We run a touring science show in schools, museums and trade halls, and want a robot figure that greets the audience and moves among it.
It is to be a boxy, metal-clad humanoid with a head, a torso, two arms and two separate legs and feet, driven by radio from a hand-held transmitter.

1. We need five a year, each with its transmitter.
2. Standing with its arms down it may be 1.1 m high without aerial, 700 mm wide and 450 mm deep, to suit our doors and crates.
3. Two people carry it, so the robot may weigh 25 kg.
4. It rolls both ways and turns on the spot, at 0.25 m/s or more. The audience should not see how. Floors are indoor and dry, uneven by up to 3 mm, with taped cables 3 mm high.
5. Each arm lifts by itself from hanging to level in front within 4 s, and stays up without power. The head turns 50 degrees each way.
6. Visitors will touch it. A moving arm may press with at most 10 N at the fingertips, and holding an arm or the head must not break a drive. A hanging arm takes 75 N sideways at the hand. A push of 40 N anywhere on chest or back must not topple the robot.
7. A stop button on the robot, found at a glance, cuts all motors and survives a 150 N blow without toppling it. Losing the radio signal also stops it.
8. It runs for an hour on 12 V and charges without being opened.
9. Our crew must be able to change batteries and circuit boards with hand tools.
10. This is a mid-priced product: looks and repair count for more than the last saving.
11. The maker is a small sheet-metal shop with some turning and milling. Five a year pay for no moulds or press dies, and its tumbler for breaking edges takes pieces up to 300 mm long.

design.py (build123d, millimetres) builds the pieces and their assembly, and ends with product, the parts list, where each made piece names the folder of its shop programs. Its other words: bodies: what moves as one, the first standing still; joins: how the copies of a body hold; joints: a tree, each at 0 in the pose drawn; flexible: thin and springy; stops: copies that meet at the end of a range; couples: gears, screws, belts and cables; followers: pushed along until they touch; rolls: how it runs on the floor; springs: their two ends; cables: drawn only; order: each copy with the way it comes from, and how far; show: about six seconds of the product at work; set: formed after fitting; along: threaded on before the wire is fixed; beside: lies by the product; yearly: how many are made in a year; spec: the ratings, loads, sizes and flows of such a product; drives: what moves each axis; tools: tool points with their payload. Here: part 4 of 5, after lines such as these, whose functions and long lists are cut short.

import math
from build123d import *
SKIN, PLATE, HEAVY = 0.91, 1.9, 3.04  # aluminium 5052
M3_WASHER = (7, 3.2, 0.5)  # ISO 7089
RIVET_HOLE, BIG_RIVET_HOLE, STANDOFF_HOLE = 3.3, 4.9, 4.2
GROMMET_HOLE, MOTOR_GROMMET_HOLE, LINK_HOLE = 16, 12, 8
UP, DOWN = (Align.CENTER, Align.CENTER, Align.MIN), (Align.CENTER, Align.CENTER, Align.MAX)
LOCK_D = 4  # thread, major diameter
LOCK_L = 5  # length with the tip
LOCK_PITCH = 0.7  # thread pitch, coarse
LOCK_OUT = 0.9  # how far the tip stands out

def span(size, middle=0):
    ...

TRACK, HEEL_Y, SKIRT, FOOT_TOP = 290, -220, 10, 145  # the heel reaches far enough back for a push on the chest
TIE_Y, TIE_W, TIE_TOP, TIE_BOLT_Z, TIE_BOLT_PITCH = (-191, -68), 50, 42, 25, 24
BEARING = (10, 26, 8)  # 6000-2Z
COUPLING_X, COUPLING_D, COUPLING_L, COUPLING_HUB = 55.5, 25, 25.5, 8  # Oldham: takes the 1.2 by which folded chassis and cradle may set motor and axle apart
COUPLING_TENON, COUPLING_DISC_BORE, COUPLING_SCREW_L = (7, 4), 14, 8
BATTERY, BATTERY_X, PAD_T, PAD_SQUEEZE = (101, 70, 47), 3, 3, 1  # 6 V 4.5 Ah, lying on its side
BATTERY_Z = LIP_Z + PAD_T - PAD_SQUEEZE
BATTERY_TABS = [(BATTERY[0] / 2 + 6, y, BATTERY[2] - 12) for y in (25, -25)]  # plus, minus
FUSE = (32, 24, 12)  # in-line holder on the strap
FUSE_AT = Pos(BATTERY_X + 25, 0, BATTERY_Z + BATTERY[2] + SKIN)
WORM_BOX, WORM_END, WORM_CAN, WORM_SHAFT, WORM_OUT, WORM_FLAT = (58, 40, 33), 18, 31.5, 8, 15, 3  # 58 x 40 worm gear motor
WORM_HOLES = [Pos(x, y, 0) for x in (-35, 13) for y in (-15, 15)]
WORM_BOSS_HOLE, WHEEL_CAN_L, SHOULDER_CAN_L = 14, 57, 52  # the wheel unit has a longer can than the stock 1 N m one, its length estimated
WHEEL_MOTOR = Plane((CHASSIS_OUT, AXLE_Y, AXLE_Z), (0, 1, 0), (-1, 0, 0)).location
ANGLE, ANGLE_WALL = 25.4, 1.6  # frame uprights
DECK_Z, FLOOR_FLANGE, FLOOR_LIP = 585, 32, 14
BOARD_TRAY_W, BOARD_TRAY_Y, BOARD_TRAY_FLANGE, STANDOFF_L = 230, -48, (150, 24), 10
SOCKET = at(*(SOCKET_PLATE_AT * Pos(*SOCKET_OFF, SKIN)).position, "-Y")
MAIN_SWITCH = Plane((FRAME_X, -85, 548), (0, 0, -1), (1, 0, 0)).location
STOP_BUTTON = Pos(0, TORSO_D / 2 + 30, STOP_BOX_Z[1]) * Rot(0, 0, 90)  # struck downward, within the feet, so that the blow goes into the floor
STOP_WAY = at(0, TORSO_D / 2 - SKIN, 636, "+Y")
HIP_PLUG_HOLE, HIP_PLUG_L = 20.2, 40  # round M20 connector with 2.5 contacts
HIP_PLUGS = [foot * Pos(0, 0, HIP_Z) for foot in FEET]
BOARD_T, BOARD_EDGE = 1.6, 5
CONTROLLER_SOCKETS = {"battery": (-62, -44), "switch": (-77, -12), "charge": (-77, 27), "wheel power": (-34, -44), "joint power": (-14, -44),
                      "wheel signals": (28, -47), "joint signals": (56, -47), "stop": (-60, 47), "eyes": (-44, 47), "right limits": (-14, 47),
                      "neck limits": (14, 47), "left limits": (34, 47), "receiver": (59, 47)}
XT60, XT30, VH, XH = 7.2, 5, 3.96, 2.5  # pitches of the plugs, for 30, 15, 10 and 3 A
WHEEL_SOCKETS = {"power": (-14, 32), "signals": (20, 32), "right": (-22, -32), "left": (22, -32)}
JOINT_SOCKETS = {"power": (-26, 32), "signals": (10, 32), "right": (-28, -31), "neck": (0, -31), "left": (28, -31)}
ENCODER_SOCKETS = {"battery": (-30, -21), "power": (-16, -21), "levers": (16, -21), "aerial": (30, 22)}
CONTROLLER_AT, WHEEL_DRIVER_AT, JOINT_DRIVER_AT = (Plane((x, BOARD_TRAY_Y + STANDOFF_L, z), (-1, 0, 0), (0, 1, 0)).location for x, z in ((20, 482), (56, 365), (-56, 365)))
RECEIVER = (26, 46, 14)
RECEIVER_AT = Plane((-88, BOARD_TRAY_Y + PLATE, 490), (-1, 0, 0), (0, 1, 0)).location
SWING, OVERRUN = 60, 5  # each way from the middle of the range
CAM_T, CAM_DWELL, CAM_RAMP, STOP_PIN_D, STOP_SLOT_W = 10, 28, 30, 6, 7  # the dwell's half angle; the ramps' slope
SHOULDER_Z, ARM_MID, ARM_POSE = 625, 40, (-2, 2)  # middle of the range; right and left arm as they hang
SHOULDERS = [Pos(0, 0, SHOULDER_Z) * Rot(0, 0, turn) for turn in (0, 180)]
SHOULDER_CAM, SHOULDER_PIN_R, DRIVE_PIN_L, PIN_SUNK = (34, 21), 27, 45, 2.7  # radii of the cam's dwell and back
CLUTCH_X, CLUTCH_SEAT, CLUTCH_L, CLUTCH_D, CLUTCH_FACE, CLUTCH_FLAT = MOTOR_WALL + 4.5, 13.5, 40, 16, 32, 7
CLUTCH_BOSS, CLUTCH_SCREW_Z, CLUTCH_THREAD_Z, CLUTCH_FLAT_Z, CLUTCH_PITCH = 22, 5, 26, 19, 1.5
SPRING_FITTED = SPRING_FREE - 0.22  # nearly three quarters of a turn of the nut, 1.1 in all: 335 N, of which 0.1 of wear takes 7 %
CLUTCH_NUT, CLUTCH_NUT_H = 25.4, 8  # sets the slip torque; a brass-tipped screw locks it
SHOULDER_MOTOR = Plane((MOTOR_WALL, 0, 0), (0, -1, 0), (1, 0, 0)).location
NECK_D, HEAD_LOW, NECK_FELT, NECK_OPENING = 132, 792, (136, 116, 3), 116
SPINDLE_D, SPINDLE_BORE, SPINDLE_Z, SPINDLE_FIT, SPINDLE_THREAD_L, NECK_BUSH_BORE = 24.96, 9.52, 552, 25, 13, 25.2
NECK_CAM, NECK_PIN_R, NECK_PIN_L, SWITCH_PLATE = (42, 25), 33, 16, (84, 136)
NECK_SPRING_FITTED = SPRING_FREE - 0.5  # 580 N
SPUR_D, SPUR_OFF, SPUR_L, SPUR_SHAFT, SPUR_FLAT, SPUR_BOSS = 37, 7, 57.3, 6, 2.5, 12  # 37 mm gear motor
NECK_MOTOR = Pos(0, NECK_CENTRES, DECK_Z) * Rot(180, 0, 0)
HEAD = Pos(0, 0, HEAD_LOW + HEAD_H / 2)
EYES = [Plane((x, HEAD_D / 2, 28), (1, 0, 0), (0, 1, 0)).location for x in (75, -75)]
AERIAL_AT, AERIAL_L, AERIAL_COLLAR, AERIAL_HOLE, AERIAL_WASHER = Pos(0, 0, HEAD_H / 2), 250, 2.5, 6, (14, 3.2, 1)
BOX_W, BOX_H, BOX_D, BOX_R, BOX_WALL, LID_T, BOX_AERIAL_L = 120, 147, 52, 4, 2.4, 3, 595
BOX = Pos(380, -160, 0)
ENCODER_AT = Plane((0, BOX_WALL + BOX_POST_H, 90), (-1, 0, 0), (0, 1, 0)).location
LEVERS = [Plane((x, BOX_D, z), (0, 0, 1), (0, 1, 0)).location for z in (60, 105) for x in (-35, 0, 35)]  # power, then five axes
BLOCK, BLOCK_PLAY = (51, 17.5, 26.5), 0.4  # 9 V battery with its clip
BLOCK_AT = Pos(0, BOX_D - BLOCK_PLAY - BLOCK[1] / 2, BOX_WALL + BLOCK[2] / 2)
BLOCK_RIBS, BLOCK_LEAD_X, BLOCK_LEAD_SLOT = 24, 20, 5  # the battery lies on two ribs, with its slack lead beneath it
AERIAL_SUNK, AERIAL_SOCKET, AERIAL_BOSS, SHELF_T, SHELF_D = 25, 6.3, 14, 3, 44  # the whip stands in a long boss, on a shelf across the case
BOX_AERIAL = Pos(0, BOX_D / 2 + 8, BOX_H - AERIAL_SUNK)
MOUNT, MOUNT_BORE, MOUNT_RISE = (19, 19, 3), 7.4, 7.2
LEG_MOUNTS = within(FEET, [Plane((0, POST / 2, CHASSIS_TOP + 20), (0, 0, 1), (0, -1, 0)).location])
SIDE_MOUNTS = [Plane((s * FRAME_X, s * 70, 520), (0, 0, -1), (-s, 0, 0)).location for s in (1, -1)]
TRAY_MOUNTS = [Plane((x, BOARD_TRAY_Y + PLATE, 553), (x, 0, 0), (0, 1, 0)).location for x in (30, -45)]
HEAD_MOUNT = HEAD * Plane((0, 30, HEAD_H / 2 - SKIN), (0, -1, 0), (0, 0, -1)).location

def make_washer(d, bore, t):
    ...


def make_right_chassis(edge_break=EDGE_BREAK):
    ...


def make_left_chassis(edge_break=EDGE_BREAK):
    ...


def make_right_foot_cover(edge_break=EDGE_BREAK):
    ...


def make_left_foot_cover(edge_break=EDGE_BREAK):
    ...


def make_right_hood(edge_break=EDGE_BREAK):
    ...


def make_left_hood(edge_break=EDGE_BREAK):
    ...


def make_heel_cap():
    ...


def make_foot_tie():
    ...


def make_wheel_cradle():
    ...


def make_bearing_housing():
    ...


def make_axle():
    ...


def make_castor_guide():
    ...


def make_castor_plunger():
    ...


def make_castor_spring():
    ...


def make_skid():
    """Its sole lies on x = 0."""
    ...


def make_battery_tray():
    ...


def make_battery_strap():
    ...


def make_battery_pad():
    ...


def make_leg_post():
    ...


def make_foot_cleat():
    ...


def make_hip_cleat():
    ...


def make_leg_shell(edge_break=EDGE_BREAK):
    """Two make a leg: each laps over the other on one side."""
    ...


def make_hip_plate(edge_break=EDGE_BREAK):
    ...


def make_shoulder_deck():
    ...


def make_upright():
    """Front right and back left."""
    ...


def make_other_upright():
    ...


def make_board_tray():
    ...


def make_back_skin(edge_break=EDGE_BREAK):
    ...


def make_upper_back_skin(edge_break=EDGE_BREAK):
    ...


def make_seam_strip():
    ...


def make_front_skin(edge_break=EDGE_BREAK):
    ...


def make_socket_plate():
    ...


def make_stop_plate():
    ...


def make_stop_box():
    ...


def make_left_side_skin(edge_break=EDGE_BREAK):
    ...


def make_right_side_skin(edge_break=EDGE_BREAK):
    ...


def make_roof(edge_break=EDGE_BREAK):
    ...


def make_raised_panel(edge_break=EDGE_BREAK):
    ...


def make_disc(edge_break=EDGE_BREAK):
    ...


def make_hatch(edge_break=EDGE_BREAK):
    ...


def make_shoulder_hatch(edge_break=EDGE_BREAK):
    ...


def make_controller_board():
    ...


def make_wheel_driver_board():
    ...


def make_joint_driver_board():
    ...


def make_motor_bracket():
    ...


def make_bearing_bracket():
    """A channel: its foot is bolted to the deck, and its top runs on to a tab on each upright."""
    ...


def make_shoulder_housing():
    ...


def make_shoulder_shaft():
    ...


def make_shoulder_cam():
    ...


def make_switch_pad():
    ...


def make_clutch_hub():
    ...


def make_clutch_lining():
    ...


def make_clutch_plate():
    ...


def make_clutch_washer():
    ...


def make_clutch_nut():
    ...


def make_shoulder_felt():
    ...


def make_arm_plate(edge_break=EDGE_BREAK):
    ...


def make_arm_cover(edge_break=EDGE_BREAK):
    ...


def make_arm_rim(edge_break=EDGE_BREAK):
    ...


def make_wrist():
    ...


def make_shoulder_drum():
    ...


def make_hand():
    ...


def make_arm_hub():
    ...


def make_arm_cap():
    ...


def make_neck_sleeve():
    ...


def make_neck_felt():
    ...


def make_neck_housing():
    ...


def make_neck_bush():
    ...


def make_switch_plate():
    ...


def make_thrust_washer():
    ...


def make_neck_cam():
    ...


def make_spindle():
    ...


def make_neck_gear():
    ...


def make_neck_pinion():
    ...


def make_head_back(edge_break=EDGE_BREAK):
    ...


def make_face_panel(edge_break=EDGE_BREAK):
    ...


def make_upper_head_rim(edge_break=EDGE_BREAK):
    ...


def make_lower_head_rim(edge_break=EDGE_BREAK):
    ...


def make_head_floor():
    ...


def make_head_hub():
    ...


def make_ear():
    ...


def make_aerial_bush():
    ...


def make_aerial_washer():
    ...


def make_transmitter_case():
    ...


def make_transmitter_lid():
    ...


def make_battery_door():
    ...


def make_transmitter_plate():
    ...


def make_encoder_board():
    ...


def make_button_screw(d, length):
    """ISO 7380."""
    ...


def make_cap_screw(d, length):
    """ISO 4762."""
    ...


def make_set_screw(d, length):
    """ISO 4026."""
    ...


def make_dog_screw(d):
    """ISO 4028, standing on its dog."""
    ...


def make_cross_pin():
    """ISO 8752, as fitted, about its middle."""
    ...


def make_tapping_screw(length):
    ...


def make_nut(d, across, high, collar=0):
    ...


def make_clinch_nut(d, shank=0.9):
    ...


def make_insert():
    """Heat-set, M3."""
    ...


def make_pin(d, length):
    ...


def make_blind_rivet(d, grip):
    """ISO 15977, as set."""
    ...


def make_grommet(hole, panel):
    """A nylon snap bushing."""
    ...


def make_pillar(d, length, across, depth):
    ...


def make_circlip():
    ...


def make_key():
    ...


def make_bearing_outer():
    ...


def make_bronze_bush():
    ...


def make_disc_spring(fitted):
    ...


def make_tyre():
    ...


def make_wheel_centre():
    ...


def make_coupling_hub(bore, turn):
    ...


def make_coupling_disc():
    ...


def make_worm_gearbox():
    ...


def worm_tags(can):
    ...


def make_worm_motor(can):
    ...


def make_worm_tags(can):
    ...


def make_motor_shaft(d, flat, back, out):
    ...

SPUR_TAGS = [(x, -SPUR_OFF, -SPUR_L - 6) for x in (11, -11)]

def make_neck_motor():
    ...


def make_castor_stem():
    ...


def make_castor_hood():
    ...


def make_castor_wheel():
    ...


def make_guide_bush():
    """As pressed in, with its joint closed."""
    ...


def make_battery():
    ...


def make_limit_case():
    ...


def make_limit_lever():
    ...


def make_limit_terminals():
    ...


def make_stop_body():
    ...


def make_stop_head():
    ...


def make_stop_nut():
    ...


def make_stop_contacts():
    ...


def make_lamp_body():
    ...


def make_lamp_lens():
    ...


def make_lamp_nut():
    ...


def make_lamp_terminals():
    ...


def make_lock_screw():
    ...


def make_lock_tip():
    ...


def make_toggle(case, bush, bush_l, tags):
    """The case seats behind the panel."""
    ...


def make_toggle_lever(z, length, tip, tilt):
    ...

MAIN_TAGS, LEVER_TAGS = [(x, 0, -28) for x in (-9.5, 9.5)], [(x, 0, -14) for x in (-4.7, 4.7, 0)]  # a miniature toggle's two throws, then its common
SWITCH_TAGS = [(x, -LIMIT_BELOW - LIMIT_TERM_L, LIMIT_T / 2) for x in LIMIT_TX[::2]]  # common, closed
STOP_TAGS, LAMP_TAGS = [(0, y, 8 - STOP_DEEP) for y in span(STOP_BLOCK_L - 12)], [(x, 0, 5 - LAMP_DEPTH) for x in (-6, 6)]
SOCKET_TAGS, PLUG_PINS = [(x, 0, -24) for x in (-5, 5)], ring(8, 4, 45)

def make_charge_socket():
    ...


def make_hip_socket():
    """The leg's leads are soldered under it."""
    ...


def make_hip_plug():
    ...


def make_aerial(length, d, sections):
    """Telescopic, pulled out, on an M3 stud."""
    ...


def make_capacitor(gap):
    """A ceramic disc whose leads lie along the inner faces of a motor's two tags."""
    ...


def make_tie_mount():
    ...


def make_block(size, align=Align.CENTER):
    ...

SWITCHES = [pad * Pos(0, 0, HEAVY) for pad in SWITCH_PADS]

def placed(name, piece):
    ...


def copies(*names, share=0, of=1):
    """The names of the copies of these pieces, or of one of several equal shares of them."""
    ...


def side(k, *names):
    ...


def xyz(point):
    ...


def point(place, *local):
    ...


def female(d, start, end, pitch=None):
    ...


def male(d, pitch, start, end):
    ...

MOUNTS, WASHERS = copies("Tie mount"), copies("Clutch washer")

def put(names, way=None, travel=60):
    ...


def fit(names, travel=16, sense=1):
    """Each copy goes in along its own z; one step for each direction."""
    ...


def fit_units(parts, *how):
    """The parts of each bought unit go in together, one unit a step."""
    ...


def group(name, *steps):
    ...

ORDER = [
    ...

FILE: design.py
    # head and covers
    *group("head", put(copies("Lower head rim")), put(copies("Head floor"), "+Z"), fit(copies("Floor rivet")), put(copies("Head hub"), "+Z"), fit(copies("Head hub screw")),
           put(copies("Head back"), "+Z"), put(copies("Upper head rim"), "+Z", 160), fit(copies("Head rivet")), fit(copies("Ear pillar"), 16, -1), fit(side(1, "Ear screw")),
           fit(copies("Ear"), 30, -1), fit(side(0, "Ear screw")), fit(copies("Aerial bush")), fit(copies("Aerial")), fit(copies("Aerial washer")), fit(["Aerial nut-1"] + MOUNTS[6:]), put(copies("Neck felt"), "-Z")),
    *put(["@head"], "+Z"), *fit(copies("Head set screw")),
    *group("face", put(copies("Face panel")), fit(copies("Face nut")), fit_units(map(copies, ("Eye lamp", "Eye lens", "Eye terminals")), 50), fit(copies("Eye nut"), 50, -1)),
    *put(["@face"], "+Y"), *fit(copies("Face screw")),
    *put(copies("Raised panel"), "-Y"), *put(copies("Hatch", "Shoulder hatch"), "+Y"), *fit(copies("Panel screw", "Standoff screw", "Hatch screw", "Disc")),
    # transmitter
    *group("lid", put(copies("Transmitter lid")), fit_units([copies("Power toggle", "Axis toggle"), copies("Power lever", "Axis lever")], 30, -1), fit(copies("Toggle nut"), 25)),
    *group("transmitter", put(copies("Transmitter case")), fit(copies("Door insert")), fit(copies("Encoder board"), 60), fit(copies("Encoder screw")),
           fit(copies("Transmitter aerial"), 40), fit(copies("Stud washer"), 8), fit(["Aerial nut-2"], 8), put(["@lid"], "+Y"), fit(copies("Lid screw")),
           put(copies("Block battery"), "+Y"), put(copies("Battery door"), "+Y"), fit(copies("Door screw")), put(copies("Transmitter plate"), "-Y")),
    *put(["@transmitter"], "+X"),
]

# ================================================================ wiring
BATTERY_WIRE, POWER_WIRE, MOTOR_WIRE, SIGNAL_WIRE, FLAT_CABLE = 3, 2.6, 1.8, 1.2, 1.2  # 2.5, 1.5, 0.5 and 0.14 mm2; ribbon


def cable(d, colour, *route):
    """Through points on the frame, or ("head", point)."""
    stops = [p if isinstance(p, tuple) and isinstance(p[0], str) else ("frame", p) for p in route]
    points = [Vector(p) for _, p in stops]
    legs = [(b - a).normalized() for a, b in zip(points, points[1:])]
    ways = [legs[0], *[(a + b).normalized() for a, b in zip(legs, legs[1:])], legs[-1]]
    return [{"d": d, "finish": f"{colour} plastic", "through": [[body, xyz(p), xyz(way)] for (body, _), p, way in zip(stops, points, ways)]}]


def twin(d, starts, route, ends):
    """A red and a black lead that run side by side between their terminals."""
    beside = lambda p, s: (p[0], beside(p[1], s)) if isinstance(p, tuple) and isinstance(p[0], str) else Vector(p) + Vector(1, 1, 0) * (0.5 * s * d)
    return [lead for s, colour, start, end in zip((1, -1), ("red", "black"), starts, ends) for lead in cable(d, colour, *start, *[beside(p, s) for p in route], *end)]


def tags(place, terminals, lead):
    """Each terminal, and the point to which its wire runs straight."""
    return [[point(place, *tag), point(place, *(Vector(tag) + lead))] for tag in terminals[:2]]


def pins(place, middle, pitch=XH, first=-0.5, rise=26, upright=False):
    """Two neighbouring pins of a socket on a board, each reached from above."""
    spots = [Vector(middle) + Vector(not upright, upright) * pitch * (first + k) for k in (0, 1)]
    return [[point(place, p.X, p.Y, rise), point(place, p.X, p.Y, BOARD_T)] for p in spots]


def socket(place, middle, rise=26):
    return pins(place, middle, 0, rise=rise)[0]


def leaving(ends):
    return [end[::-1] for end in ends]


def tied(mount, dx=0, dy=0, dz=0):
    return [point(mount, x, 0, MOUNT_RISE) + (dx, dy, dz) for x in (-8, 0, 8)]


def controller(name, *args, **words):
    return pins(CONTROLLER_AT, CONTROLLER_SOCKETS[name], *args, **words)


def foot_wiring(k):
    s, hand = 1 - 2 * k, ("right", "left")[k]
    foot = lambda x, y, z: Vector(s * (TRACK / 2 + x), y, z)
    under = [[point(HIP_PLUGS[k] * pin, 0, 0, z) for z in (-40, -13.5)] for pin in PLUG_PINS]
    over = [[point(HIP_PLUGS[k] * pin, 0, 0, HIP_PLUG_L + z) for z in (0, 14)] for pin in PLUG_PINS]
    low, high = sorted((point(WHEEL_MOTOR, *tag) for tag in worm_tags(WHEEL_CAN_L)), key=lambda p: p.Z)
    motor = [[foot(*high), foot(high.X - 1, high.Y - 1, 69)], [foot(*low), foot(112, 3, 48), foot(113, 2, 66), foot(103, 3, 77)]]
    battery = foot(*(Vector(BATTERY_TABS[0]) + (BATTERY_X, 0, BATTERY_Z)))
    fuse = [foot(*point(FUSE_AT, x, 0, FUSE[2] / 2)) for x in span(FUSE[0])]
    return [
        *twin(POWER_WIRE, motor, [foot(91, 5, 78), foot(76, 5, 80), foot(55, 0, 96), foot(14, 0, 106), foot(0, 1, 126), *tied(LEG_MOUNTS[k])], under[2:]),
        *cable(BATTERY_WIRE, ("red", "black")[k], battery, foot(70, 26, 60), foot(69, 27, 75), foot(58, 21, 80), foot(55, 5, 77), fuse[1]),
        # slack to lower the battery tray
        *cable(BATTERY_WIRE, ("red", "black")[k], fuse[0], foot(-20, 0, 78), foot(-50, -4, 94), foot(-35, -6, 108), foot(-8, -4, 110), foot(0, -3, 126), *tied(LEG_MOUNTS[k], 1.5, -1.5), *under[0]),
        *twin(POWER_WIRE, over[2:], [(s * 132, 8, 368), (s * 105, 18, 362), (56 + s * 28, 14, 340)], pins(WHEEL_DRIVER_AT, WHEEL_SOCKETS[hand], VH)),
        *cable(BATTERY_WIRE, ("red", "black")[k], *over[0], (s * 140, 12, 400), (82 + s * 22, 16, 428), *controller("battery", XT60)[k]),
    ]


def shoulder_wiring(k):
    s, hand = 1 - 2 * k, ("right", "left")[k]
    down = lambda y: [(s * 165, y, DECK_Z + 14), (s * 165, y, DECK_Z - 14)]
    leads = twin(MOTOR_WIRE, tags(SHOULDERS[k] * SHOULDER_MOTOR, worm_tags(SHOULDER_CAN_L), (-6, 0, 4)),
                 [(s * 150, s * 106, 620), *down(s * 87), (s * 192, s * 76, 548), *tied(SIDE_MOUNTS[k]), (s * 188, s * 50, 480), (s * 140, 10, 440), (s * 60 - 56, 28, 370), (s * 34 - 56, 14, 338)], pins(JOINT_DRIVER_AT, JOINT_SOCKETS[hand], VH))
    for j, switch in enumerate(SWITCHES[2 * k:2 * k + 2]):
        y = math.copysign(82, switch.position.Y)
        leads += twin(SIGNAL_WIRE, tags(switch, SWITCH_TAGS, (0, -8, 1)), [(s * 178, y - 2 * math.copysign(1, y), 618), *down(y), (s * 145, y / 2, 548), (s * 120, 0, 544), (6 + s * 32, 8, 534)],
                      controller(f"{hand} limits", first=2 * j - 1.5))
    return leads


def neck_wiring():
    down = lambda x, y: [(x, y, DECK_Z + 20), (x, y, DECK_Z - 14)]
    spindle = lambda x, y: [("head", Vector(x, y, z)) for z in (HEAD_LOW + 55, HEAD_LOW + 30, HEAD_LOW, SPINDLE_Z + 30, SPINDLE_Z - 2)] + [(x, y - 2, SPINDLE_Z - 13)]
    leads = twin(MOTOR_WIRE, tags(NECK_MOTOR, SPUR_TAGS, (0, -5, -6)), [(-30, 62, 660), (-62, 64, 640), *down(-70, 64), (-62, 40, 440), (-56, 20, 350)], pins(JOINT_DRIVER_AT, JOINT_SOCKETS["neck"], VH))
    for j, switch in enumerate(SWITCHES[4:]):
        s = math.copysign(1, switch.position.X)
        leads += twin(SIGNAL_WIRE, tags(switch, SWITCH_TAGS, (0, -8, 0)), [(s * 84, 20, 665), *down(s * 70, 59), (6 + s * 22, 22, 535)], controller("neck limits", first=2 * j - 1.5))
    for s, eye in zip((1, -1), EYES):
        starts = [[("head", p) for p in lead] for lead in tags(HEAD * eye, LAMP_TAGS, (0, 0, -12))]
        overhead = [("head", Vector(p)) for p in ((s * 55, 25, 905), (s * 30, 45, 930), (s * 8, 56, 975), *tied(HEAD_MOUNT, 1.3 * s), (s * 3, 10, 970))]  # with slack to take the face off
        leads += twin(SIGNAL_WIRE, starts, [*overhead, *spindle(s * 1.8, 1), (5, -14, 534), (12, -33, 548), *tied(TRAY_MOUNTS[0], 0, 0, 1.3 * s), (55, -30, 552), (64, -8, 542)], controller("eyes"))
    leads += cable(SIGNAL_WIRE, "yellow", ("head", point(HEAD * AERIAL_AT, 0, 0, AERIAL_COLLAR - 8)), *spindle(0, -2.5), (-16, -18, 536), (-26, -34, 550), *tied(TRAY_MOUNTS[1]), (-80, -38, 542), point(RECEIVER_AT, 0, RECEIVER[1] / 2, RECEIVER[2] / 2))
    contacts = [[point(STOP_BUTTON, x, y * tag[1], tag[2]) for x, y in ((0, 1), (-4, 1.9), (-15, 1.5))] for tag in STOP_TAGS]
    leads += twin(MOTOR_WIRE, contacts, [point(STOP_WAY, 0, 0, 5), point(STOP_WAY, 0, 0, -14), (50, 76, 630), *down(70, 64), (78, 30, 535)], controller("stop"))
    return leads


def board_wiring():
    link = lambda a, board, b: [*socket(CONTROLLER_AT, CONTROLLER_SOCKETS[a])[::-1], *socket(board, b)]
    loop = lambda ends: [*ends[:2], (ends[1] + ends[2]) / 2 + (0, 14, 0), *ends[2:]]
    supply = lambda name, board, middle, pitch: twin(POWER_WIRE, leaving(controller(name, pitch)), [loop(link(name, board, middle))[2]], pins(board, middle, pitch))
    across = [Vector(TRACK / 2 + x, y, z) for x, y, z in (Vector(BATTERY_TABS[1]) + (BATTERY_X, 0, BATTERY_Z), (70, -28, 58), (70, -42, 70), (40, -50, 78), (-25, -50, 76), (-48, -62, 45), (-62, TIE_Y[1], TIE_BOLT_Z), (-88, TIE_Y[1], TIE_BOLT_Z))]
    return [
        *cable(BATTERY_WIRE, "blue", *across, *[(-p.X, p.Y, p.Z) for p in reversed(across)]),
        *twin(BATTERY_WIRE, tags(MAIN_SWITCH, MAIN_TAGS, (0, 0, -12)), [(148, -65, 525), (138, -10, 488), (116, 8, 474)], controller("switch", XT60, upright=True)),
        *twin(MOTOR_WIRE, tags(SOCKET, SOCKET_TAGS, (0, 0, -12)), [(-150, -50, 470), (-120, 15, 465), (0, 30, 488), (80, 12, 506)], controller("charge", VH, upright=True)),
        *supply("wheel power", WHEEL_DRIVER_AT, WHEEL_SOCKETS["power"], XT30), *supply("joint power", JOINT_DRIVER_AT, JOINT_SOCKETS["power"], VH),
        *cable(FLAT_CABLE, "grey", *loop(link("wheel signals", WHEEL_DRIVER_AT, WHEEL_SOCKETS["signals"]))),
        *cable(FLAT_CABLE, "grey", *loop(link("joint signals", JOINT_DRIVER_AT, JOINT_SOCKETS["signals"]))),
        *cable(FLAT_CABLE, "grey", *loop([*socket(CONTROLLER_AT, CONTROLLER_SOCKETS["receiver"])[::-1], point(RECEIVER_AT, 0, 12, 32), point(RECEIVER_AT, 0, 12, RECEIVER[2])])),
    ]


def transmitter_wiring():
    """The toggles' leads lie in a service loop, so that the lid can be laid beside the case; the battery's lets it come out through its door."""
    board = BOX * ENCODER_AT
    plug = lambda name, **words: pins(board, ENCODER_SOCKETS[name], rise=10, **words)
    run = lambda y, *path: [point(BOX, x, y, z) for x, z in path]
    clip = tags(BOX * BLOCK_AT, [(BLOCK_LEAD_X + x, -BLOCK[1] / 2, -6) for x in (0.7, -0.7)], (0, -8, 0))
    well = [point(BOX, BLOCK_LEAD_X, y, z) for y, z in ((12, 8), (7, 15), (13, 22), (17, 27), (18, 35))]
    leads = twin(SIGNAL_WIRE, clip, well + run(18, (8, 42), (-8, 43), (-13, 48), (-8, 53), (18, 54)) + run(24, (29, 60)), plug("battery"))
    leads += twin(SIGNAL_WIRE, tags(BOX * LEVERS[0], LEVER_TAGS[::2], (0, 0, -4)), run(34, (-47, 56), (-48, 43), (-38, 37), (38, 37), (49, 44), (48, 56)) + run(29, (28, 68)), plug("power", pitch=2 * XH))
    for k, lever in enumerate(LEVERS[1:]):
        x, _, z = lever.position
        down = [(x + 8, z - 12), (42, z - 14), (50, z - 22), (50, 54)] if z > ENCODER_AT.position.Z else [(x + 6, z - 6), (47, 51)]
        loop = run(31.5 - 1.3 * k, *down, (42, 42), (-40, 42), (-48, 50), (-42, 62))
        leads += cable(FLAT_CABLE, "grey", *tags(BOX * lever, LEVER_TAGS[2:], (0, 0, -4))[0], *loop, *plug("levers", first=2 * k - 5)[0])
    return leads + cable(SIGNAL_WIRE, "yellow", *[point(BOX * BOX_AERIAL, *p) for p in ((0, 0, -8), (-3, -2, -12), (-16, -4, -11))], *socket(board, ENCODER_SOCKETS["aerial"], 12))


if __name__ == "__main__":
    assembly = Compound(children=[
        *placed("Right chassis", make_right_chassis()),  # Right chassis
        *placed("Left chassis", make_left_chassis()),  # Left chassis
        *placed("Right foot cover", make_right_foot_cover()),  # Right foot cover
        *placed("Left foot cover", make_left_foot_cover()),  # Left foot cover
        *placed("Right hood", make_right_hood()),  # Right hood
        *placed("Left hood", make_left_hood()),  # Left hood
        *placed("Heel cap", make_heel_cap()),  # Heel cap
        *placed("Hood screw", make_button_screw(4, 8)),  # Hood screw
        *placed("Cover screw", make_button_screw(4, 8)),  # Cover screw
        *placed("Chassis nut", make_clinch_nut(4)),  # Chassis nut
        *placed("Foot tie", make_foot_tie()),  # Foot tie
        *placed("Tie bolt", make_button_screw(5, 8)),  # Tie bolt
        *placed("Tie nut", make_clinch_nut(5)),  # Tie nut
        *placed("Link grommet", make_grommet(LINK_HOLE, HEAVY)),  # Link grommet
        *placed("Motor grommet", make_grommet(MOTOR_GROMMET_HOLE, HEAVY)),  # Motor grommet
        *placed("Leg grommet", make_grommet(GROMMET_HOLE, HEAVY)),  # Leg grommet
        *placed("Wheel gearbox", make_worm_gearbox()),  # Wheel gearbox
        *placed("Wheel motor", make_worm_motor(WHEEL_CAN_L)),  # Wheel motor
        *placed("Wheel motor tags", make_worm_tags(WHEEL_CAN_L)),  # Wheel motor tags
        *placed("Wheel motor shaft", make_motor_shaft(WORM_SHAFT, WORM_FLAT, WORM_BOX[2], WORM_OUT)),  # Wheel motor shaft
        *placed("Wheel capacitor", make_capacitor(20.3)),  # Wheel capacitor
        *placed("Wheel motor screw", make_button_screw(4, 8)),  # Wheel motor screw
        *placed("Coupling axle hub", make_coupling_hub(BEARING[0], 0)),  # Coupling axle hub
        *placed("Coupling disc", make_coupling_disc()),  # Coupling disc
        *placed("Coupling motor hub", make_coupling_hub(WORM_SHAFT, 90)),  # Coupling motor hub
        *placed("Axle set screw", make_set_screw(4, COUPLING_SCREW_L)),  # Axle set screw
        *placed("Motor set screw", make_set_screw(4, COUPLING_SCREW_L)),  # Motor set screw
        *placed("Axle", make_axle()),  # Axle
        *placed("Wheel key", make_key()),  # Wheel key
        *placed("Wheel circlip", make_circlip()),  # Wheel circlip
        *placed("Wheel centre", make_wheel_centre()),  # Wheel centre
        *placed("Tyre", make_tyre()),  # Tyre
        *placed("Bearing inner ring", make_washer(15.1, BEARING[0], BEARING[2])),  # Bearing inner ring
        *placed("Bearing outer ring", make_bearing_outer()),  # Bearing outer ring
        *placed("Bearing housing", make_bearing_housing()),  # Bearing housing
        *placed("Housing screw", make_button_screw(5, 12)),  # Housing screw
        *placed("Wheel cradle", make_wheel_cradle()),  # Wheel cradle
        *placed("Cradle screw", make_button_screw(5, 10)),  # Cradle screw
        *placed("Cradle nut", make_clinch_nut(5)),  # Cradle nut
        *placed("Castor guide", make_castor_guide()),  # Castor guide
        *placed("Guide screw", make_button_screw(5, 10)),  # Guide screw
        *placed("Guide bush", make_guide_bush()),  # Guide bush
        *placed("Castor plunger", make_castor_plunger()),  # Castor plunger
        *placed("Castor spring", make_castor_spring()),  # Castor spring
        *placed("Castor stem", make_castor_stem()),  # Castor stem
        *placed("Castor hood", make_castor_hood()),  # Castor hood
        *placed("Castor wheel", make_castor_wheel()),  # Castor wheel
        *placed("Skid", make_skid()),  # Skid
        *placed("Skid screw", make_button_screw(5, 16)),  # Skid screw
        *placed("Battery tray", make_battery_tray()),  # Battery tray
        *placed("Tray screw", make_button_screw(4, 8)),  # Tray screw
        *placed("Battery pad", make_battery_pad()),  # Battery pad
        *placed("Battery", make_battery()),  # Battery

        *placed("Battery strap", make_battery_strap()),  # Battery strap
        *placed("Strap screw", make_button_screw(4, 6)),  # Strap screw
        *placed("Strap nut", make_clinch_nut(4)),  # Strap nut
        *placed("Battery fuse", make_block(FUSE, UP)),  # Battery fuse
        *placed("Leg post", make_leg_post()),  # Leg post
        *placed("Foot cleat", make_foot_cleat()),  # Foot cleat
        *placed("Hip cleat", make_hip_cleat()),  # Hip cleat
        *placed("Foot bolt", make_button_screw(6, 12)),  # Foot bolt
        *placed("Foot nut", make_clinch_nut(6)),  # Foot nut
        *placed("Hip bolt", make_button_screw(6, 10)),  # Hip bolt
        *placed("Hip nut", make_clinch_nut(6)),  # Hip nut
        *placed("Post bolt", make_cap_screw(6, 40)),  # Post bolt
        *placed("Post nut", make_nut(6, 10, 5.2, 1.8)),  # Post nut
        *placed("Leg shell", make_leg_shell()),  # Leg shell
        *placed("Leg screw", make_button_screw(4, 8)),  # Leg screw
        *placed("Hip plate", make_hip_plate()),  # Hip plate
        *placed("Shoulder deck", make_shoulder_deck()),  # Shoulder deck
        *placed("Board tray", make_board_tray()),  # Board tray
        *placed("Upright", make_upright()),  # Upright
        *placed("Other upright", make_other_upright()),  # Other upright
        *placed("Frame rivet", make_blind_rivet(3.2, ANGLE_WALL + PLATE)),  # Frame rivet
        *placed("Rail rivet", make_blind_rivet(4.8, ANGLE_WALL + HEAVY)),  # Rail rivet
        *placed("Tray rivet", make_blind_rivet(3.2, 2 * PLATE)),  # Tray rivet
        *placed("Deck grommet", make_grommet(GROMMET_HOLE, PLATE)),  # Deck grommet
        *placed("Back skin", make_back_skin()),  # Back skin
        *placed("Upper back skin", make_upper_back_skin()),  # Upper back skin
        *placed("Seam strip", make_seam_strip()),  # Seam strip
        *placed("Front skin", make_front_skin()),  # Front skin
        *placed("Right side skin", make_right_side_skin()),  # Right side skin
        *placed("Left side skin", make_left_side_skin()),  # Left side skin
        *placed("Roof", make_roof()),  # Roof
        *placed("Skin rivet", make_blind_rivet(3.2, 2 * SKIN + ANGLE_WALL)),  # Skin rivet
        *placed("Roof rivet", make_blind_rivet(3.2, 2 * SKIN)),  # Roof rivet
        *placed("Raised panel", make_raised_panel()),  # Raised panel
        *placed("Disc", make_disc()),  # Disc
        *placed("Panel screw", make_button_screw(4, 6)),  # Panel screw
        *placed("Panel top nut", make_clinch_nut(4, 0.76)),  # Panel top nut
        *placed("Panel low nut", make_clinch_nut(4)),  # Panel low nut
        *placed("Panel standoff", make_washer(STANDOFF_HOLE, 3, STANDOFF_L)),  # Panel standoff
        *placed("Standoff screw", make_button_screw(3, 6)),  # Standoff screw
        *placed("Hatch", make_hatch()),  # Hatch
        *placed("Shoulder hatch", make_shoulder_hatch()),  # Shoulder hatch
        *placed("Hatch screw", make_button_screw(4, 6)),  # Hatch screw
        *placed("Hatch nut", make_clinch_nut(4, 0.76)),  # Hatch nut
        *placed("Main switch", make_toggle((29, 17.5, 20), 12, 12, MAIN_TAGS)),  # Main switch
        *placed("Main switch lever", make_toggle_lever(12, 20, 6, -8)),  # Main switch lever
        *placed("Main switch nut", make_nut(12, 14, 2.5)),  # Main switch nut
        *placed("Stop plate", make_stop_plate()),  # Stop plate
        *placed("Stop plate rivet", make_blind_rivet(3.2, HEAVY + PLATE)),  # Stop plate rivet
        *placed("Stop plate nut", make_clinch_nut(4)),  # Stop plate nut
        *placed("Stop grommet", make_grommet(MOTOR_GROMMET_HOLE, HEAVY)),  # Stop grommet
        *placed("Stop box", make_stop_box()),  # Stop box
        *placed("Stop box screw", make_button_screw(4, 10)),  # Stop box screw
        *placed("Stop button", make_stop_body()),  # Stop button
        *placed("Stop button head", make_stop_head()),  # Stop button head
        *placed("Stop button nut", make_stop_nut()),  # Stop button nut
        *placed("Stop button contacts", make_stop_contacts()),  # Stop button contacts
        *placed("Socket plate", make_socket_plate()),  # Socket plate
        *placed("Charge socket", make_charge_socket()),  # Charge socket
        *placed("Charge socket nut", make_nut(22, 26, 5)),  # Charge socket nut
        *placed("Hip socket", make_hip_socket()),  # Hip socket
        *placed("Hip socket nut", make_nut(20, 23, 2.5)),  # Hip socket nut
        *placed("Hip plug", make_hip_plug()),  # Hip plug
        *placed("Controller board", make_controller_board()),  # Controller board
        *placed("Wheel driver board", make_wheel_driver_board()),  # Wheel driver board
        *placed("Joint driver board", make_joint_driver_board()),  # Joint driver board
        *placed("Board standoff", make_washer(STANDOFF_HOLE, 3, STANDOFF_L)),  # Board standoff
        *placed("Board screw", make_button_screw(3, 6)),  # Board screw
        *placed("Receiver", make_block(RECEIVER, UP)),  # Receiver
        *placed("Motor bracket", make_motor_bracket()),  # Motor bracket
        *placed("Bearing bracket", make_bearing_bracket()),  # Bearing bracket
        *placed("Bracket bolt", make_button_screw(5, 8)),  # Bracket bolt
        *placed("Motor bracket nut", make_clinch_nut(5)),  # Motor bracket nut
        *placed("Bearing bracket nut", make_clinch_nut(5)),  # Bearing bracket nut
        *placed("Shoulder gearbox", make_worm_gearbox()),  # Shoulder gearbox
        *placed("Shoulder motor", make_worm_motor(SHOULDER_CAN_L)),  # Shoulder motor
        *placed("Shoulder motor tags", make_worm_tags(SHOULDER_CAN_L)),  # Shoulder motor tags
        *placed("Shoulder motor shaft", make_motor_shaft(WORM_SHAFT, WORM_FLAT, WORM_BOX[2], WORM_OUT)),  # Shoulder motor shaft
        *placed("Shoulder capacitor", make_capacitor(20.3)),  # Shoulder capacitor
        *placed("Shoulder motor screw", make_button_screw(4, 8)),  # Shoulder motor screw
        *placed("Clutch hub", make_clutch_hub()),  # Clutch hub
        *placed("Clutch set screw", make_set_screw(4, 8)),  # Clutch set screw
        *placed("Clutch lining", make_clutch_lining()),  # Clutch lining
        *placed("Clutch plate", make_clutch_plate()),  # Clutch plate
        *placed("Clutch washer", make_clutch_washer()),  # Clutch washer
        *placed("Disc spring", make_disc_spring(SPRING_FITTED)),  # Disc spring
        *placed("Clutch nut", make_clutch_nut()),  # Clutch nut
        *placed("Clutch lock screw", make_lock_screw()),  # Clutch lock screw
        *placed("Clutch lock tip", make_lock_tip()),  # Clutch lock tip
        *placed("Shoulder housing", make_shoulder_housing()),  # Shoulder housing
        *placed("Shoulder housing screw", make_button_screw(4, 8)),  # Shoulder housing screw
        *placed("Bronze bush", make_bronze_bush()),  # Bronze bush
        *placed("Shoulder shaft", make_shoulder_shaft()),  # Shoulder shaft
        *placed("Shoulder cam", make_shoulder_cam()),  # Shoulder cam
        *placed("Shoulder cam pin", make_cross_pin()),  # Shoulder cam pin
        *placed("Drive pin", make_pin(STOP_PIN_D, DRIVE_PIN_L)),  # Drive pin
        *placed("Switch pad", make_switch_pad()),  # Switch pad
        *placed("Switch pad screw", make_button_screw(3, 6)),  # Switch pad screw
        *placed("Limit switch", make_limit_case()),  # Limit switch
        *placed("Limit switch lever", make_limit_lever()),  # Limit switch lever
        *placed("Limit switch tags", make_limit_terminals()),  # Limit switch tags
        *placed("Switch screw", make_cap_screw(2, 10)),  # Switch screw
        *placed("Shoulder felt", make_shoulder_felt()),  # Shoulder felt
        *placed("Arm plate", make_arm_plate()),  # Arm plate
        *placed("Arm cover", make_arm_cover()),  # Arm cover
        *placed("Arm rim", make_arm_rim()),  # Arm rim
        *placed("Wrist", make_wrist()),  # Wrist
        *placed("Shoulder drum", make_shoulder_drum()),  # Shoulder drum
        *placed("Hand", make_hand()),  # Hand
        *placed("Hand rivet", make_blind_rivet(3.2, 2 * PLATE)),  # Hand rivet
        *placed("Arm hub", make_arm_hub()),  # Arm hub
        *placed("Arm cap", make_arm_cap()),  # Arm cap
        *placed("Arm hub screw", make_button_screw(4, 10)),  # Arm hub screw
        *placed("Arm key", make_key()),  # Arm key
        *placed("Arm screw", make_button_screw(5, 12)),  # Arm screw
        *placed("Neck sleeve", make_neck_sleeve()),  # Neck sleeve
        *placed("Neck felt", make_neck_felt()),  # Neck felt
        *placed("Neck housing", make_neck_housing()),  # Neck housing
        *placed("Neck housing screw", make_button_screw(4, 10)),  # Neck housing screw
        *placed("Neck bush", make_neck_bush()),  # Neck bush
        *placed("Switch plate", make_switch_plate()),  # Switch plate
        *placed("Thrust washer", make_thrust_washer()),  # Thrust washer
        *placed("Neck cam", make_neck_cam()),  # Neck cam
        *placed("Neck cam screw", make_dog_screw(5)),  # Neck cam screw
        *placed("Neck stop pin", make_pin(STOP_PIN_D, NECK_PIN_L)),  # Neck stop pin
        *placed("Spindle", make_spindle()),  # Spindle
        *placed("Neck gear", make_neck_gear()),  # Neck gear
        *placed("Neck disc spring", make_disc_spring(NECK_SPRING_FITTED)),  # Neck disc spring
        *placed("Neck pinion", make_neck_pinion()),  # Neck pinion
        *placed("Pinion set screw", make_set_screw(3, 5)),  # Pinion set screw
        *placed("Neck motor", make_neck_motor()),  # Neck motor
        *placed("Neck motor shaft", make_motor_shaft(SPUR_SHAFT, SPUR_FLAT, 5.9, 21)),  # Neck motor shaft
        *placed("Neck capacitor", make_capacitor(21.5)),  # Neck capacitor
        *placed("Neck motor washer", make_washer(*M3_WASHER)),  # Neck motor washer
        *placed("Neck motor screw", make_button_screw(3, 5)),  # Neck motor screw
        *placed("Upper head rim", make_upper_head_rim()),  # Upper head rim
        *placed("Lower head rim", make_lower_head_rim()),  # Lower head rim
        *placed("Head back", make_head_back()),  # Head back
        *placed("Face panel", make_face_panel()),  # Face panel
        *placed("Head floor", make_head_floor()),  # Head floor
        *placed("Head rivet", make_blind_rivet(3.2, 2 * SKIN)),  # Head rivet
        *placed("Floor rivet", make_blind_rivet(3.2, SKIN + PLATE)),  # Floor rivet
        *placed("Face screw", make_button_screw(4, 6)),  # Face screw
        *placed("Face nut", make_clinch_nut(4, 0.76)),  # Face nut
        *placed("Head hub", make_head_hub()),  # Head hub
        *placed("Head hub screw", make_button_screw(4, 10)),  # Head hub screw
        *placed("Head set screw", make_dog_screw(6)),  # Head set screw
        *placed("Ear", make_ear()),  # Ear
        *placed("Ear pillar", make_pillar(4, 15, 7, 7.5)),  # Ear pillar
        *placed("Ear screw", make_button_screw(4, 6)),  # Ear screw
        *placed("Eye lamp", make_lamp_body()),  # Eye lamp
        *placed("Eye lens", make_lamp_lens()),  # Eye lens
        *placed("Eye terminals", make_lamp_terminals()),  # Eye terminals
        *placed("Eye nut", make_lamp_nut()),  # Eye nut
        *placed("Aerial bush", make_aerial_bush()),  # Aerial bush
        *placed("Aerial washer", make_aerial_washer()),  # Aerial washer
        *placed("Aerial", make_aerial(AERIAL_L, 5, 3)),  # Aerial
        *placed("Aerial nut", make_nut(3, 5.5, 2.4)),  # Aerial nut
        *placed("Tie mount", make_tie_mount()),  # Tie mount
        *placed("Transmitter case", make_transmitter_case()),  # Transmitter case
        *placed("Transmitter lid", make_transmitter_lid()),  # Transmitter lid
        *placed("Battery door", make_battery_door()),  # Battery door
        *placed("Door insert", make_insert()),  # Door insert
        *placed("Door screw", make_button_screw(3, 8)),  # Door screw
        *placed("Transmitter plate", make_transmitter_plate()),  # Transmitter plate
        *placed("Lid screw", make_tapping_screw(13)),  # Lid screw
        *placed("Encoder board", make_encoder_board()),  # Encoder board
        *placed("Encoder screw", make_tapping_screw(9.5)),  # Encoder screw
        *placed("Block battery", make_block(BLOCK)),  # Block battery
        *placed("Power toggle", make_toggle((13, 8, 10), 6, 9, LEVER_TAGS)),  # Power toggle
        *placed("Power lever", make_toggle_lever(9, 11, 3, 7)),  # Power lever
        *placed("Axis toggle", make_toggle((13, 8, 10), 6, 9, LEVER_TAGS)),  # Axis toggle
        *placed("Axis lever", make_toggle_lever(9, 11, 3, 0)),  # Axis lever
        *placed("Toggle nut", make_nut(6, 8, 1.8)),  # Toggle nut
        *placed("Transmitter aerial", make_aerial(BOX_AERIAL_L + AERIAL_SUNK, 6, 5)),  # Transmitter aerial
        *placed("Stud washer", make_washer(*M3_WASHER)),  # Stud washer
    ])

SHEET, BAR = "aluminium 5052-H32", "aluminium 6061-T6"
WHEEL_UNIT = "worm gear motor 12 V 20 W 60 rpm, 1.5 N m, 7 A stalled, 58 x 40, shaft 8 mm"
SHOULDER_UNIT = "worm gear motor 12 V 10 rpm, 3.5 N m, 58 x 40, shaft 8 mm"
NECK_UNIT = "gear motor 37 mm, 12 V, 20 rpm, 0.9 N m"
COUPLING = "Oldham coupling 25 x 25.5, bores 8 and 10, 3 N m, 6 N m peak, for 1.9 mm of offset"
DISC_SPRING = "disc spring DIN 2093 C, 31.5 x 16.3 x 0.8, 1.85 high when free, 687 N"
CROSS_PIN = "slotted spring pin ISO 8752, 4 x 24, heavy"
KEY = "parallel key DIN 6885 A 4 x 4 x 20"
WHEEL = "drive wheel 100 x 25, rubber on aluminium, bore 12 with keyway, 60 kg"
CASTOR = "swivel castor with twin 40 mm wheels, 49 high, grip ring stem 11 x 22, 25 kg"
MICROSWITCH = "subminiature microswitch with lever, roller, 20 x 10, 5 A, solder"
MAIN_TOGGLE = "heavy-duty toggle switch, 12 mm bush, on-off, 20 A 12 V DC"
POWER_TOGGLE = "miniature toggle switch, 6 mm bush, on-off, 3 A 28 V DC"
AXIS_TOGGLE = "miniature toggle switch, 6 mm bush, sprung to centre off, 3 A 28 V DC"
MUSHROOM = "emergency stop button 22 mm, 40 mm head, twist release, 1 NC"
LOCK_SCREW = "set screw with brass tip M4 x 5, socket 2"
LAMP = "signal lamp 22 mm, LED, 12 V AC/DC, red, screw terminals"
WORM_THREADS = [female(4, hole.position, hole.position - (0, 0, 6)) for hole in WORM_HOLES]
HANDS = ("right", "left")
LOCKED_NUT = ("Clutch nut", "Clutch lock screw", "Clutch lock tip")
CAMS = ("Shoulder cam-1", "Shoulder cam-1", "Shoulder cam-2", "Shoulder cam-2", "Neck cam-1", "Neck cam-1")
ARM_RANGES = [[ARM_MID - SWING - pose, ARM_MID + SWING - pose] for pose in ARM_POSE]
CHASSIS = copies("Right chassis", "Left chassis")


def hinge(name, on, place, axis=None, **words):
    return {"name": name, "type": "hinge", "on": on, "moves": name, "at": xyz(place.position), "axis": axis or xyz(place.z_axis.direction), **words}


product = {
    "name": "F5-A radio-controlled show robot",
    "yearly": 5,
    "pieces": {
        "Right chassis": {"folder": "right_chassis", "material": SHEET, "finish": "aluminium"},
        "Left chassis": {"folder": "left_chassis", "material": SHEET, "finish": "aluminium"},
        "Right foot cover": {"folder": "right_foot_cover", "material": SHEET, "finish": "brushed aluminium"},
        "Left foot cover": {"folder": "left_foot_cover", "material": SHEET, "finish": "brushed aluminium"},
        "Right hood": {"folder": "right_hood", "material": SHEET, "finish": "brushed aluminium"},
        "Left hood": {"folder": "left_hood", "material": SHEET, "finish": "brushed aluminium"},
        "Heel cap": {"folder": "heel_cap", "material": SHEET, "finish": "light grey paint"},
        "Hood screw": {"bought": "ISO7380 M4x8", "finish": "zinc steel"},
        "Cover screw": {"bought": "ISO7380 M4x8", "finish": "zinc steel"},
        "Chassis nut": {"bought": "CLINCH M4"},
        "Foot tie": {"folder": "foot_tie", "material": SHEET, "finish": "brushed aluminium"},
        "Tie bolt": {"bought": "ISO7380 M5x8", "finish": "zinc steel"},
        "Tie nut": {"bought": "CLINCH M5"},
        "Link grommet": {"bought": "nylon snap bushing, hole 8 mm, bore 6, panel 3 mm", "material": "PA6", "finish": "black plastic", "grams": 0.25},
        "Motor grommet": {"bought": "nylon snap bushing, hole 12 mm, bore 10, panel 3 mm", "material": "PA6", "finish": "black plastic", "grams": 0.4},
        "Leg grommet": {"bought": "nylon snap bushing, hole 16 mm, bore 14, panel 3 mm", "material": "PA6", "finish": "black plastic", "grams": 0.55},
        "Wheel gearbox": {"bought": WHEEL_UNIT, "material": "zinc alloy", "finish": "zinc alloy", "grams": 230, "threads": WORM_THREADS},
        "Wheel motor": {"bought": WHEEL_UNIT, "material": "nickel steel", "finish": "nickel", "grams": 185},
        "Wheel motor tags": {"bought": WHEEL_UNIT, "material": "brass", "finish": "brass", "grams": 0.22},
        "Wheel motor shaft": {"bought": WHEEL_UNIT, "material": "steel", "finish": "steel", "grams": 18.7},
        "Wheel capacitor": {"bought": "ceramic disc capacitor 100 nF 50 V", "material": "ceramic", "finish": "#c8873a plastic", "grams": 0.2},
        "Wheel motor screw": {"bought": "ISO7380 M4x8", "finish": "zinc steel"},
        "Coupling axle hub": {"bought": COUPLING, "material": "aluminium", "finish": "aluminium", "grams": 9.5, "threads": [female(4, (COUPLING_D / 2, 0, COUPLING_HUB / 2), (BEARING[0] / 2, 0, COUPLING_HUB / 2))]},
        "Coupling disc": {"bought": COUPLING, "material": "acetal (POM)", "finish": "black plastic", "grams": 3.6},
        "Coupling motor hub": {"bought": COUPLING, "material": "aluminium", "finish": "aluminium", "grams": 10.5, "threads": [female(4, (COUPLING_D / 2, 0, COUPLING_HUB / 2), (WORM_SHAFT / 2, 0, COUPLING_HUB / 2))]},
        "Axle set screw": {"bought": "ISO4026 M4x8"},
        "Motor set screw": {"bought": "ISO4026 M4x8"},
        "Axle": {"folder": "axle", "material": "steel C45", "finish": "steel"},
        "Wheel key": {"bought": KEY, "material": "steel C45", "finish": "steel", "grams": 2.4},
        "Wheel circlip": {"bought": "shaft circlip DIN 471 12 x 1, groove 11.5 x 1.1", "material": "spring steel", "finish": "blackened steel", "grams": 0.5, "flexible": True},
        "Wheel centre": {"bought": WHEEL, "material": "aluminium", "finish": "aluminium", "grams": 135},
        "Tyre": {"bought": WHEEL, "material": "rubber", "finish": "black rubber", "grams": 95},
        "Bearing inner ring": {"bought": "BEARING 6000"},
        "Bearing outer ring": {"bought": "BEARING 6000"},
        "Bearing housing": {"folder": "bearing_housing", "material": BAR, "finish": "aluminium"},
        "Housing screw": {"bought": "ISO7380 M5x12", "finish": "zinc steel"},
        "Wheel cradle": {"folder": "wheel_cradle", "material": SHEET, "finish": "aluminium"},
        "Cradle screw": {"bought": "ISO7380 M5x10", "finish": "zinc steel"},
        "Cradle nut": {"bought": "CLINCH M5"},
        "Castor guide": {"folder": "castor_guide", "material": BAR, "finish": "aluminium"},
        "Guide screw": {"bought": "ISO7380 M5x10", "finish": "zinc steel"},
        "Guide bush": {"bought": "PTFE-lined wrapped bush ISO 3547, 20 x 23 x 15", "material": "mild steel strip with sintered bronze and PTFE lining", "finish": "zinc steel", "grams": 11.4},
        "Castor plunger": {"folder": "castor_plunger", "material": "steel C45", "finish": "steel"},
        "Castor spring": {"folder": "castor_spring", "material": "spring steel", "finish": "steel"},
        "Castor stem": {"bought": CASTOR, "material": "zinc steel", "finish": "zinc steel", "grams": 24.9},
        "Castor hood": {"bought": CASTOR, "material": "PA6", "finish": "black plastic", "grams": 17.2},
        "Castor wheel": {"bought": CASTOR, "material": "PA6", "finish": "black plastic", "grams": 8.7},
        "Skid": {"folder": "skid", "material": "acetal (POM)", "finish": "black plastic"},
        "Skid screw": {"bought": "ISO7380 M5x16", "finish": "zinc steel"},
        "Battery tray": {"folder": "battery_tray", "material": SHEET, "finish": "aluminium"},
        "Tray screw": {"bought": "ISO7380 M4x8", "finish": "zinc steel"},
        "Battery pad": {"folder": "battery_pad", "material": "foam", "finish": "black foam"},
        "Battery": {"bought": "sealed lead-acid battery 6 V 4.5 Ah, 70 x 47 x 101, 4.8 mm tabs", "material": "ABS", "finish": "dark grey plastic", "grams": 780},
        "Battery strap": {"folder": "battery_strap", "material": SHEET, "finish": "aluminium"},
        "Strap screw": {"bought": "ISO7380 M4x6", "finish": "zinc steel"},
        "Strap nut": {"bought": "CLINCH M4"},
        "Battery fuse": {"bought": "in-line holder for a mini blade fuse, with cap and 25 A fuse", "material": "PA66", "finish": "black plastic", "grams": 10},
        "Leg post": {"folder": "leg_post", "material": BAR, "finish": "aluminium"},
        "Foot cleat": {"folder": "foot_cleat", "material": SHEET, "finish": "aluminium"},
        "Hip cleat": {"folder": "hip_cleat", "material": SHEET, "finish": "aluminium"},
        "Foot bolt": {"bought": "ISO7380 M6x12", "finish": "zinc steel"},
        "Foot nut": {"bought": "CLINCH M6"},
        "Hip bolt": {"bought": "ISO7380 M6x10", "finish": "zinc steel"},
        "Hip nut": {"bought": "CLINCH M6"},
        "Post bolt": {"bought": "ISO4762 M6x40"},
        "Post nut": {"bought": "ISO7040 M6"},
        "Leg shell": {"folder": "leg_shell", "material": SHEET, "finish": "brushed aluminium"},
        "Leg screw": {"bought": "ISO7380 M4x8", "finish": "zinc steel"},
        "Hip plate": {"folder": "hip_plate", "material": SHEET, "finish": "aluminium"},
        "Shoulder deck": {"folder": "shoulder_deck", "material": SHEET, "finish": "aluminium"},
        "Board tray": {"folder": "board_tray", "material": SHEET, "finish": "aluminium"},
        "Upright": {"folder": "upright", "material": "aluminium 6063-T6", "finish": "aluminium"},
        "Other upright": {"folder": "other_upright", "material": "aluminium 6063-T6", "finish": "aluminium"},
        "Frame rivet": {"bought": "blind rivet ISO 15977 3.2 x 8 AlA/St", "material": "aluminium AlMg3.5", "finish": "aluminium", "grams": 0.3, "set": True},
        "Rail rivet": {"bought": "blind rivet ISO 15977 4.8 x 10 AlA/St", "material": "aluminium AlMg3.5", "finish": "aluminium", "grams": 1, "set": True},
        "Tray rivet": {"bought": "blind rivet ISO 15977 3.2 x 8 AlA/St", "material": "aluminium AlMg3.5", "finish": "aluminium", "grams": 0.3, "set": True},
        "Deck grommet": {"bought": "nylon snap bushing, hole 16 mm, bore 14, panel 2 mm", "material": "PA6", "finish": "black plastic", "grams": 0.5},
        "Back skin": {"folder": "back_skin", "material": SHEET, "finish": "brushed aluminium"},
        "Upper back skin": {"folder": "upper_back_skin", "material": SHEET, "finish": "brushed aluminium"},
        "Seam strip": {"folder": "seam_strip", "material": SHEET, "finish": "aluminium"},
        "Front skin": {"folder": "front_skin", "material": SHEET, "finish": "brushed aluminium"},
        "Right side skin": {"folder": "right_side_skin", "material": SHEET, "finish": "brushed aluminium"},
        "Left side skin": {"folder": "left_side_skin", "material": SHEET, "finish": "brushed aluminium"},
        "Roof": {"folder": "roof", "material": SHEET, "finish": "brushed aluminium"},
        "Skin rivet": {"bought": "blind rivet ISO 15977 3.2 x 6 AlA/St", "material": "aluminium AlMg3.5", "finish": "aluminium", "grams": 0.3, "set": True},
        "Roof rivet": {"bought": "blind rivet ISO 15977 3.2 x 6 AlA/St", "material": "aluminium AlMg3.5", "finish": "aluminium", "grams": 0.3, "set": True},
        "Raised panel": {"folder": "raised_panel", "material": SHEET, "finish": "brushed aluminium"},
        "Disc": {"folder": "disc", "material": SHEET, "finish": "black paint"},
        "Panel screw": {"bought": "ISO7380 M4x6", "finish": "zinc steel"},
        "Panel top nut": {"bought": "self-clinching nut M4, knurled clinch ring, shank 0.76 for sheet from 0.8", "material": "steel", "finish": "zinc steel", "grams": 0.7, "threads": [female(4, (0, 0, 2), (0, 0, -0.76))]},
        "Panel low nut": {"bought": "CLINCH M4"},
        "Panel standoff": {"bought": "self-clinching standoff M3 x 10, for sheet from 0.63", "material": "steel", "finish": "zinc steel", "grams": 0.6, "threads": [female(3, (0, 0, STANDOFF_L), (0, 0, 0))]},
        "Standoff screw": {"bought": "ISO7380 M3x6", "finish": "zinc steel"},
        "Hatch": {"folder": "hatch", "material": SHEET, "finish": "brushed aluminium"},
        "Shoulder hatch": {"folder": "shoulder_hatch", "material": SHEET, "finish": "brushed aluminium"},
        "Hatch screw": {"bought": "ISO7380 M4x6", "finish": "zinc steel"},
        "Hatch nut": {"bought": "self-clinching nut M4, knurled clinch ring, shank 0.76 for sheet from 0.8", "material": "steel", "finish": "zinc steel", "grams": 0.7, "threads": [female(4, (0, 0, 2), (0, 0, -0.76))]},
        "Main switch": {"bought": MAIN_TOGGLE, "material": "brass", "finish": "nickel", "grams": 21, "threads": [male(12, 1, 0.5, 12)]},
        "Main switch lever": {"bought": MAIN_TOGGLE, "material": "brass", "finish": "chrome", "grams": 3.5},
        "Main switch nut": {"bought": "panel nut M12 x 1, 14 across flats", "material": "brass", "finish": "nickel", "grams": 1.5, "threads": [female(12, (0, 0, 0), (0, 0, 2.5), 1)]},
        "Stop plate": {"folder": "stop_plate", "material": SHEET, "finish": "aluminium"},
        "Stop plate rivet": {"bought": "blind rivet ISO 15977 3.2 x 8 AlA/St", "material": "aluminium AlMg3.5", "finish": "aluminium", "grams": 0.3, "set": True},
        "Stop plate nut": {"bought": "CLINCH M4"},
        "Stop grommet": {"bought": "nylon snap bushing, hole 12 mm, bore 10, panel 3 mm", "material": "PA6", "finish": "black plastic", "grams": 0.4},
        "Stop box": {"folder": "stop_box", "material": SHEET, "finish": "yellow paint"},
        "Stop box screw": {"bought": "ISO7380 M4x10", "finish": "zinc steel"},
        "Stop button": {"bought": MUSHROOM, "material": "PA6", "finish": "black plastic", "grams": 14, "threads": [male(22, 1.5, -13, -0.5)]},
        "Stop button head": {"bought": MUSHROOM, "material": "PA6", "finish": "red plastic", "grams": 14},
        "Stop button nut": {"bought": MUSHROOM, "material": "PA6", "finish": "grey plastic", "grams": 4, "threads": [female(22, (0, 0, -8), (0, 0, -2), 1.5)]},
        "Stop button contacts": {"bought": MUSHROOM, "material": "PA6", "finish": "grey plastic", "grams": 17},
        "Socket plate": {"folder": "socket_plate", "material": SHEET, "finish": "brushed aluminium"},
        "Charge socket": {"bought": "round panel socket, 5 pins, 5 A, M22, flange 31", "material": "PA6", "finish": "black plastic", "grams": 12, "threads": [male(22, 1.5, -13, -0.5)]},
        "Charge socket nut": {"bought": "panel nut M22 x 1.5, 26 across flats", "material": "PA6", "finish": "black plastic", "grams": 2, "threads": [female(22, (0, 0, 0), (0, 0, 5), 1.5)]},
        "Hip socket": {"bought": "circular connector, keyed panel socket M20 x 1, 4 pins of 2.5 mm, 25 A", "material": "zinc alloy", "finish": "nickel", "grams": 19, "threads": [male(20, 1, 0, 13)]},
        "Hip socket nut": {"bought": "panel nut M20 x 1, 23 across flats", "material": "brass", "finish": "nickel", "grams": 3, "threads": [female(20, (0, 0, 0), (0, 0, 2.5), 1)]},
        "Hip plug": {"bought": "circular connector, keyed cable plug M20 x 1, 4 contacts of 2.5 mm, 25 A", "material": "zinc alloy", "finish": "nickel", "grams": 40, "threads": [female(20, (0, 0, 5), (0, 0, 13), 1)]},
        "Controller board": {"folder": "controller_board", "material": "FR4", "finish": "green plastic"},
        "Wheel driver board": {"folder": "wheel_driver_board", "material": "FR4", "finish": "green plastic"},
        "Joint driver board": {"folder": "joint_driver_board", "material": "FR4", "finish": "green plastic"},
        "Board standoff": {"bought": "STANDOFF M3x10"},
        "Board screw": {"bought": "ISO7380 M3x6", "finish": "zinc steel"},
        "Receiver": {"bought": "radio control receiver 27 MHz, 6 channels, superheterodyne, 5 V 15 mA", "material": "ABS", "finish": "black plastic", "grams": 18},
        "Motor bracket": {"folder": "motor_bracket", "material": SHEET, "finish": "aluminium"},
        "Bearing bracket": {"folder": "bearing_bracket", "material": SHEET, "finish": "aluminium"},
        "Bracket bolt": {"bought": "ISO7380 M5x8", "finish": "zinc steel"},
        "Motor bracket nut": {"bought": "CLINCH M5"},
        "Bearing bracket nut": {"bought": "CLINCH M5"},
        "Shoulder gearbox": {"bought": SHOULDER_UNIT, "material": "zinc alloy", "finish": "zinc alloy", "grams": 230, "threads": WORM_THREADS},
        "Shoulder motor": {"bought": SHOULDER_UNIT, "material": "nickel steel", "finish": "nickel", "grams": 160},
        "Shoulder motor tags": {"bought": SHOULDER_UNIT, "material": "brass", "finish": "brass", "grams": 0.22},
        "Shoulder motor shaft": {"bought": SHOULDER_UNIT, "material": "steel", "finish": "steel", "grams": 18.7},
        "Shoulder capacitor": {"bought": "ceramic disc capacitor 100 nF 50 V", "material": "ceramic", "finish": "#c8873a plastic", "grams": 0.2},
        "Shoulder motor screw": {"bought": "ISO7380 M4x8", "finish": "zinc steel"},
        "Clutch hub": {"folder": "clutch_hub", "material": "free-cutting steel 11SMnPb30", "finish": "steel", "threads": [male(CLUTCH_D, CLUTCH_PITCH, CLUTCH_THREAD_Z, CLUTCH_L)]},
        "Clutch set screw": {"bought": "ISO4026 M4x8"},
        "Clutch lining": {"folder": "clutch_lining", "material": "phenolic laminate", "finish": "brown plastic"},
        "Clutch plate": {"folder": "clutch_plate", "material": "stainless steel 304", "finish": "stainless steel"},
        "Clutch washer": {"folder": "clutch_washer", "material": "stainless steel 304", "finish": "stainless steel"},
        "Disc spring": {"bought": DISC_SPRING, "material": "spring steel", "finish": "blackened steel", "grams": 3.6},
        "Clutch nut": {"folder": "clutch_nut", "material": "free-cutting steel 11SMnPb30", "finish": "steel", "threads": [female(CLUTCH_D, (0, 0, 0), (0, 0, CLUTCH_NUT_H), CLUTCH_PITCH)]},
        "Clutch lock screw": {"bought": LOCK_SCREW, "material": "steel, 45H", "finish": "blackened steel", "grams": 0.25, "threads": [male(LOCK_D, LOCK_PITCH, LOCK_OUT, LOCK_L)]},
        "Clutch lock tip": {"bought": LOCK_SCREW, "material": "brass", "finish": "brass", "grams": 0.046},
        "Shoulder housing": {"folder": "shoulder_housing", "material": BAR, "finish": "aluminium"},
        "Shoulder housing screw": {"bought": "ISO7380 M4x8", "finish": "zinc steel"},
        "Bronze bush": {"bought": "flanged sintered bush 12 x 18 x 12, flange 24 x 3", "material": "sintered bronze SINT-A50, oil-soaked", "finish": "bronze", "grams": 15},
        "Shoulder shaft": {"folder": "shoulder_shaft", "material": "steel C45", "finish": "steel"},
        "Shoulder cam": {"folder": "shoulder_cam", "material": BAR, "finish": "aluminium"},
        "Shoulder cam pin": {"bought": CROSS_PIN, "material": "spring steel", "finish": "blackened steel", "grams": 1.4},
        "Drive pin": {"bought": "hardened dowel pin 6 m6 x 45, steel, ISO 8734", "material": "hardened steel", "finish": "steel", "grams": 10},
        "Switch pad": {"folder": "switch_pad", "material": SHEET, "finish": "aluminium"},
        "Switch pad screw": {"bought": "ISO7380 M3x6", "finish": "zinc steel"},
        "Limit switch": {"bought": MICROSWITCH, "material": "PBT", "finish": "black plastic", "grams": 1.3},
        "Limit switch lever": {"bought": MICROSWITCH, "material": "stainless steel 301", "finish": "stainless steel", "grams": 0.25},
        "Limit switch tags": {"bought": MICROSWITCH, "material": "brass", "finish": "silver-plated", "grams": 0.28},
        "Switch screw": {"bought": "ISO4762 M2x10"},
        "Shoulder felt": {"folder": "shoulder_felt", "material": "felt", "finish": "grey felt"},
        "Arm plate": {"folder": "arm_plate", "material": SHEET, "finish": "brushed aluminium"},
        "Arm cover": {"folder": "arm_cover", "material": SHEET, "finish": "brushed aluminium"},
        "Arm rim": {"folder": "arm_rim", "material": SHEET, "finish": "brushed aluminium"},
        "Wrist": {"folder": "wrist", "material": SHEET, "finish": "brushed aluminium"},
        "Shoulder drum": {"folder": "shoulder_drum", "material": SHEET, "finish": "brushed aluminium"},
        "Hand": {"folder": "hand", "material": SHEET, "finish": "brushed aluminium"},
        "Hand rivet": {"bought": "blind rivet ISO 15977 3.2 x 8 AlA/St", "material": "aluminium AlMg3.5", "finish": "aluminium", "grams": 0.3, "set": True},
        "Arm hub": {"folder": "arm_hub", "material": BAR, "finish": "aluminium"},
        "Arm cap": {"folder": "arm_cap", "material": SHEET, "finish": "brushed aluminium"},
        "Arm hub screw": {"bought": "ISO7380 M4x10", "finish": "zinc steel"},
        "Arm key": {"bought": KEY, "material": "steel C45", "finish": "steel", "grams": 2.4},
        "Arm screw": {"bought": "ISO7380 M5x12", "finish": "zinc steel"},
        "Neck sleeve": {"folder": "neck_sleeve", "material": SHEET, "finish": "brushed aluminium"},
        "Neck felt": {"folder": "neck_felt", "material": "felt", "finish": "grey felt"},
        "Neck housing": {"folder": "neck_housing", "material": BAR, "finish": "aluminium"},
        "Neck housing screw": {"bought": "ISO7380 M4x10", "finish": "zinc steel"},
        "Neck bush": {"folder": "neck_bush", "material": "acetal (POM)", "finish": "white plastic"},
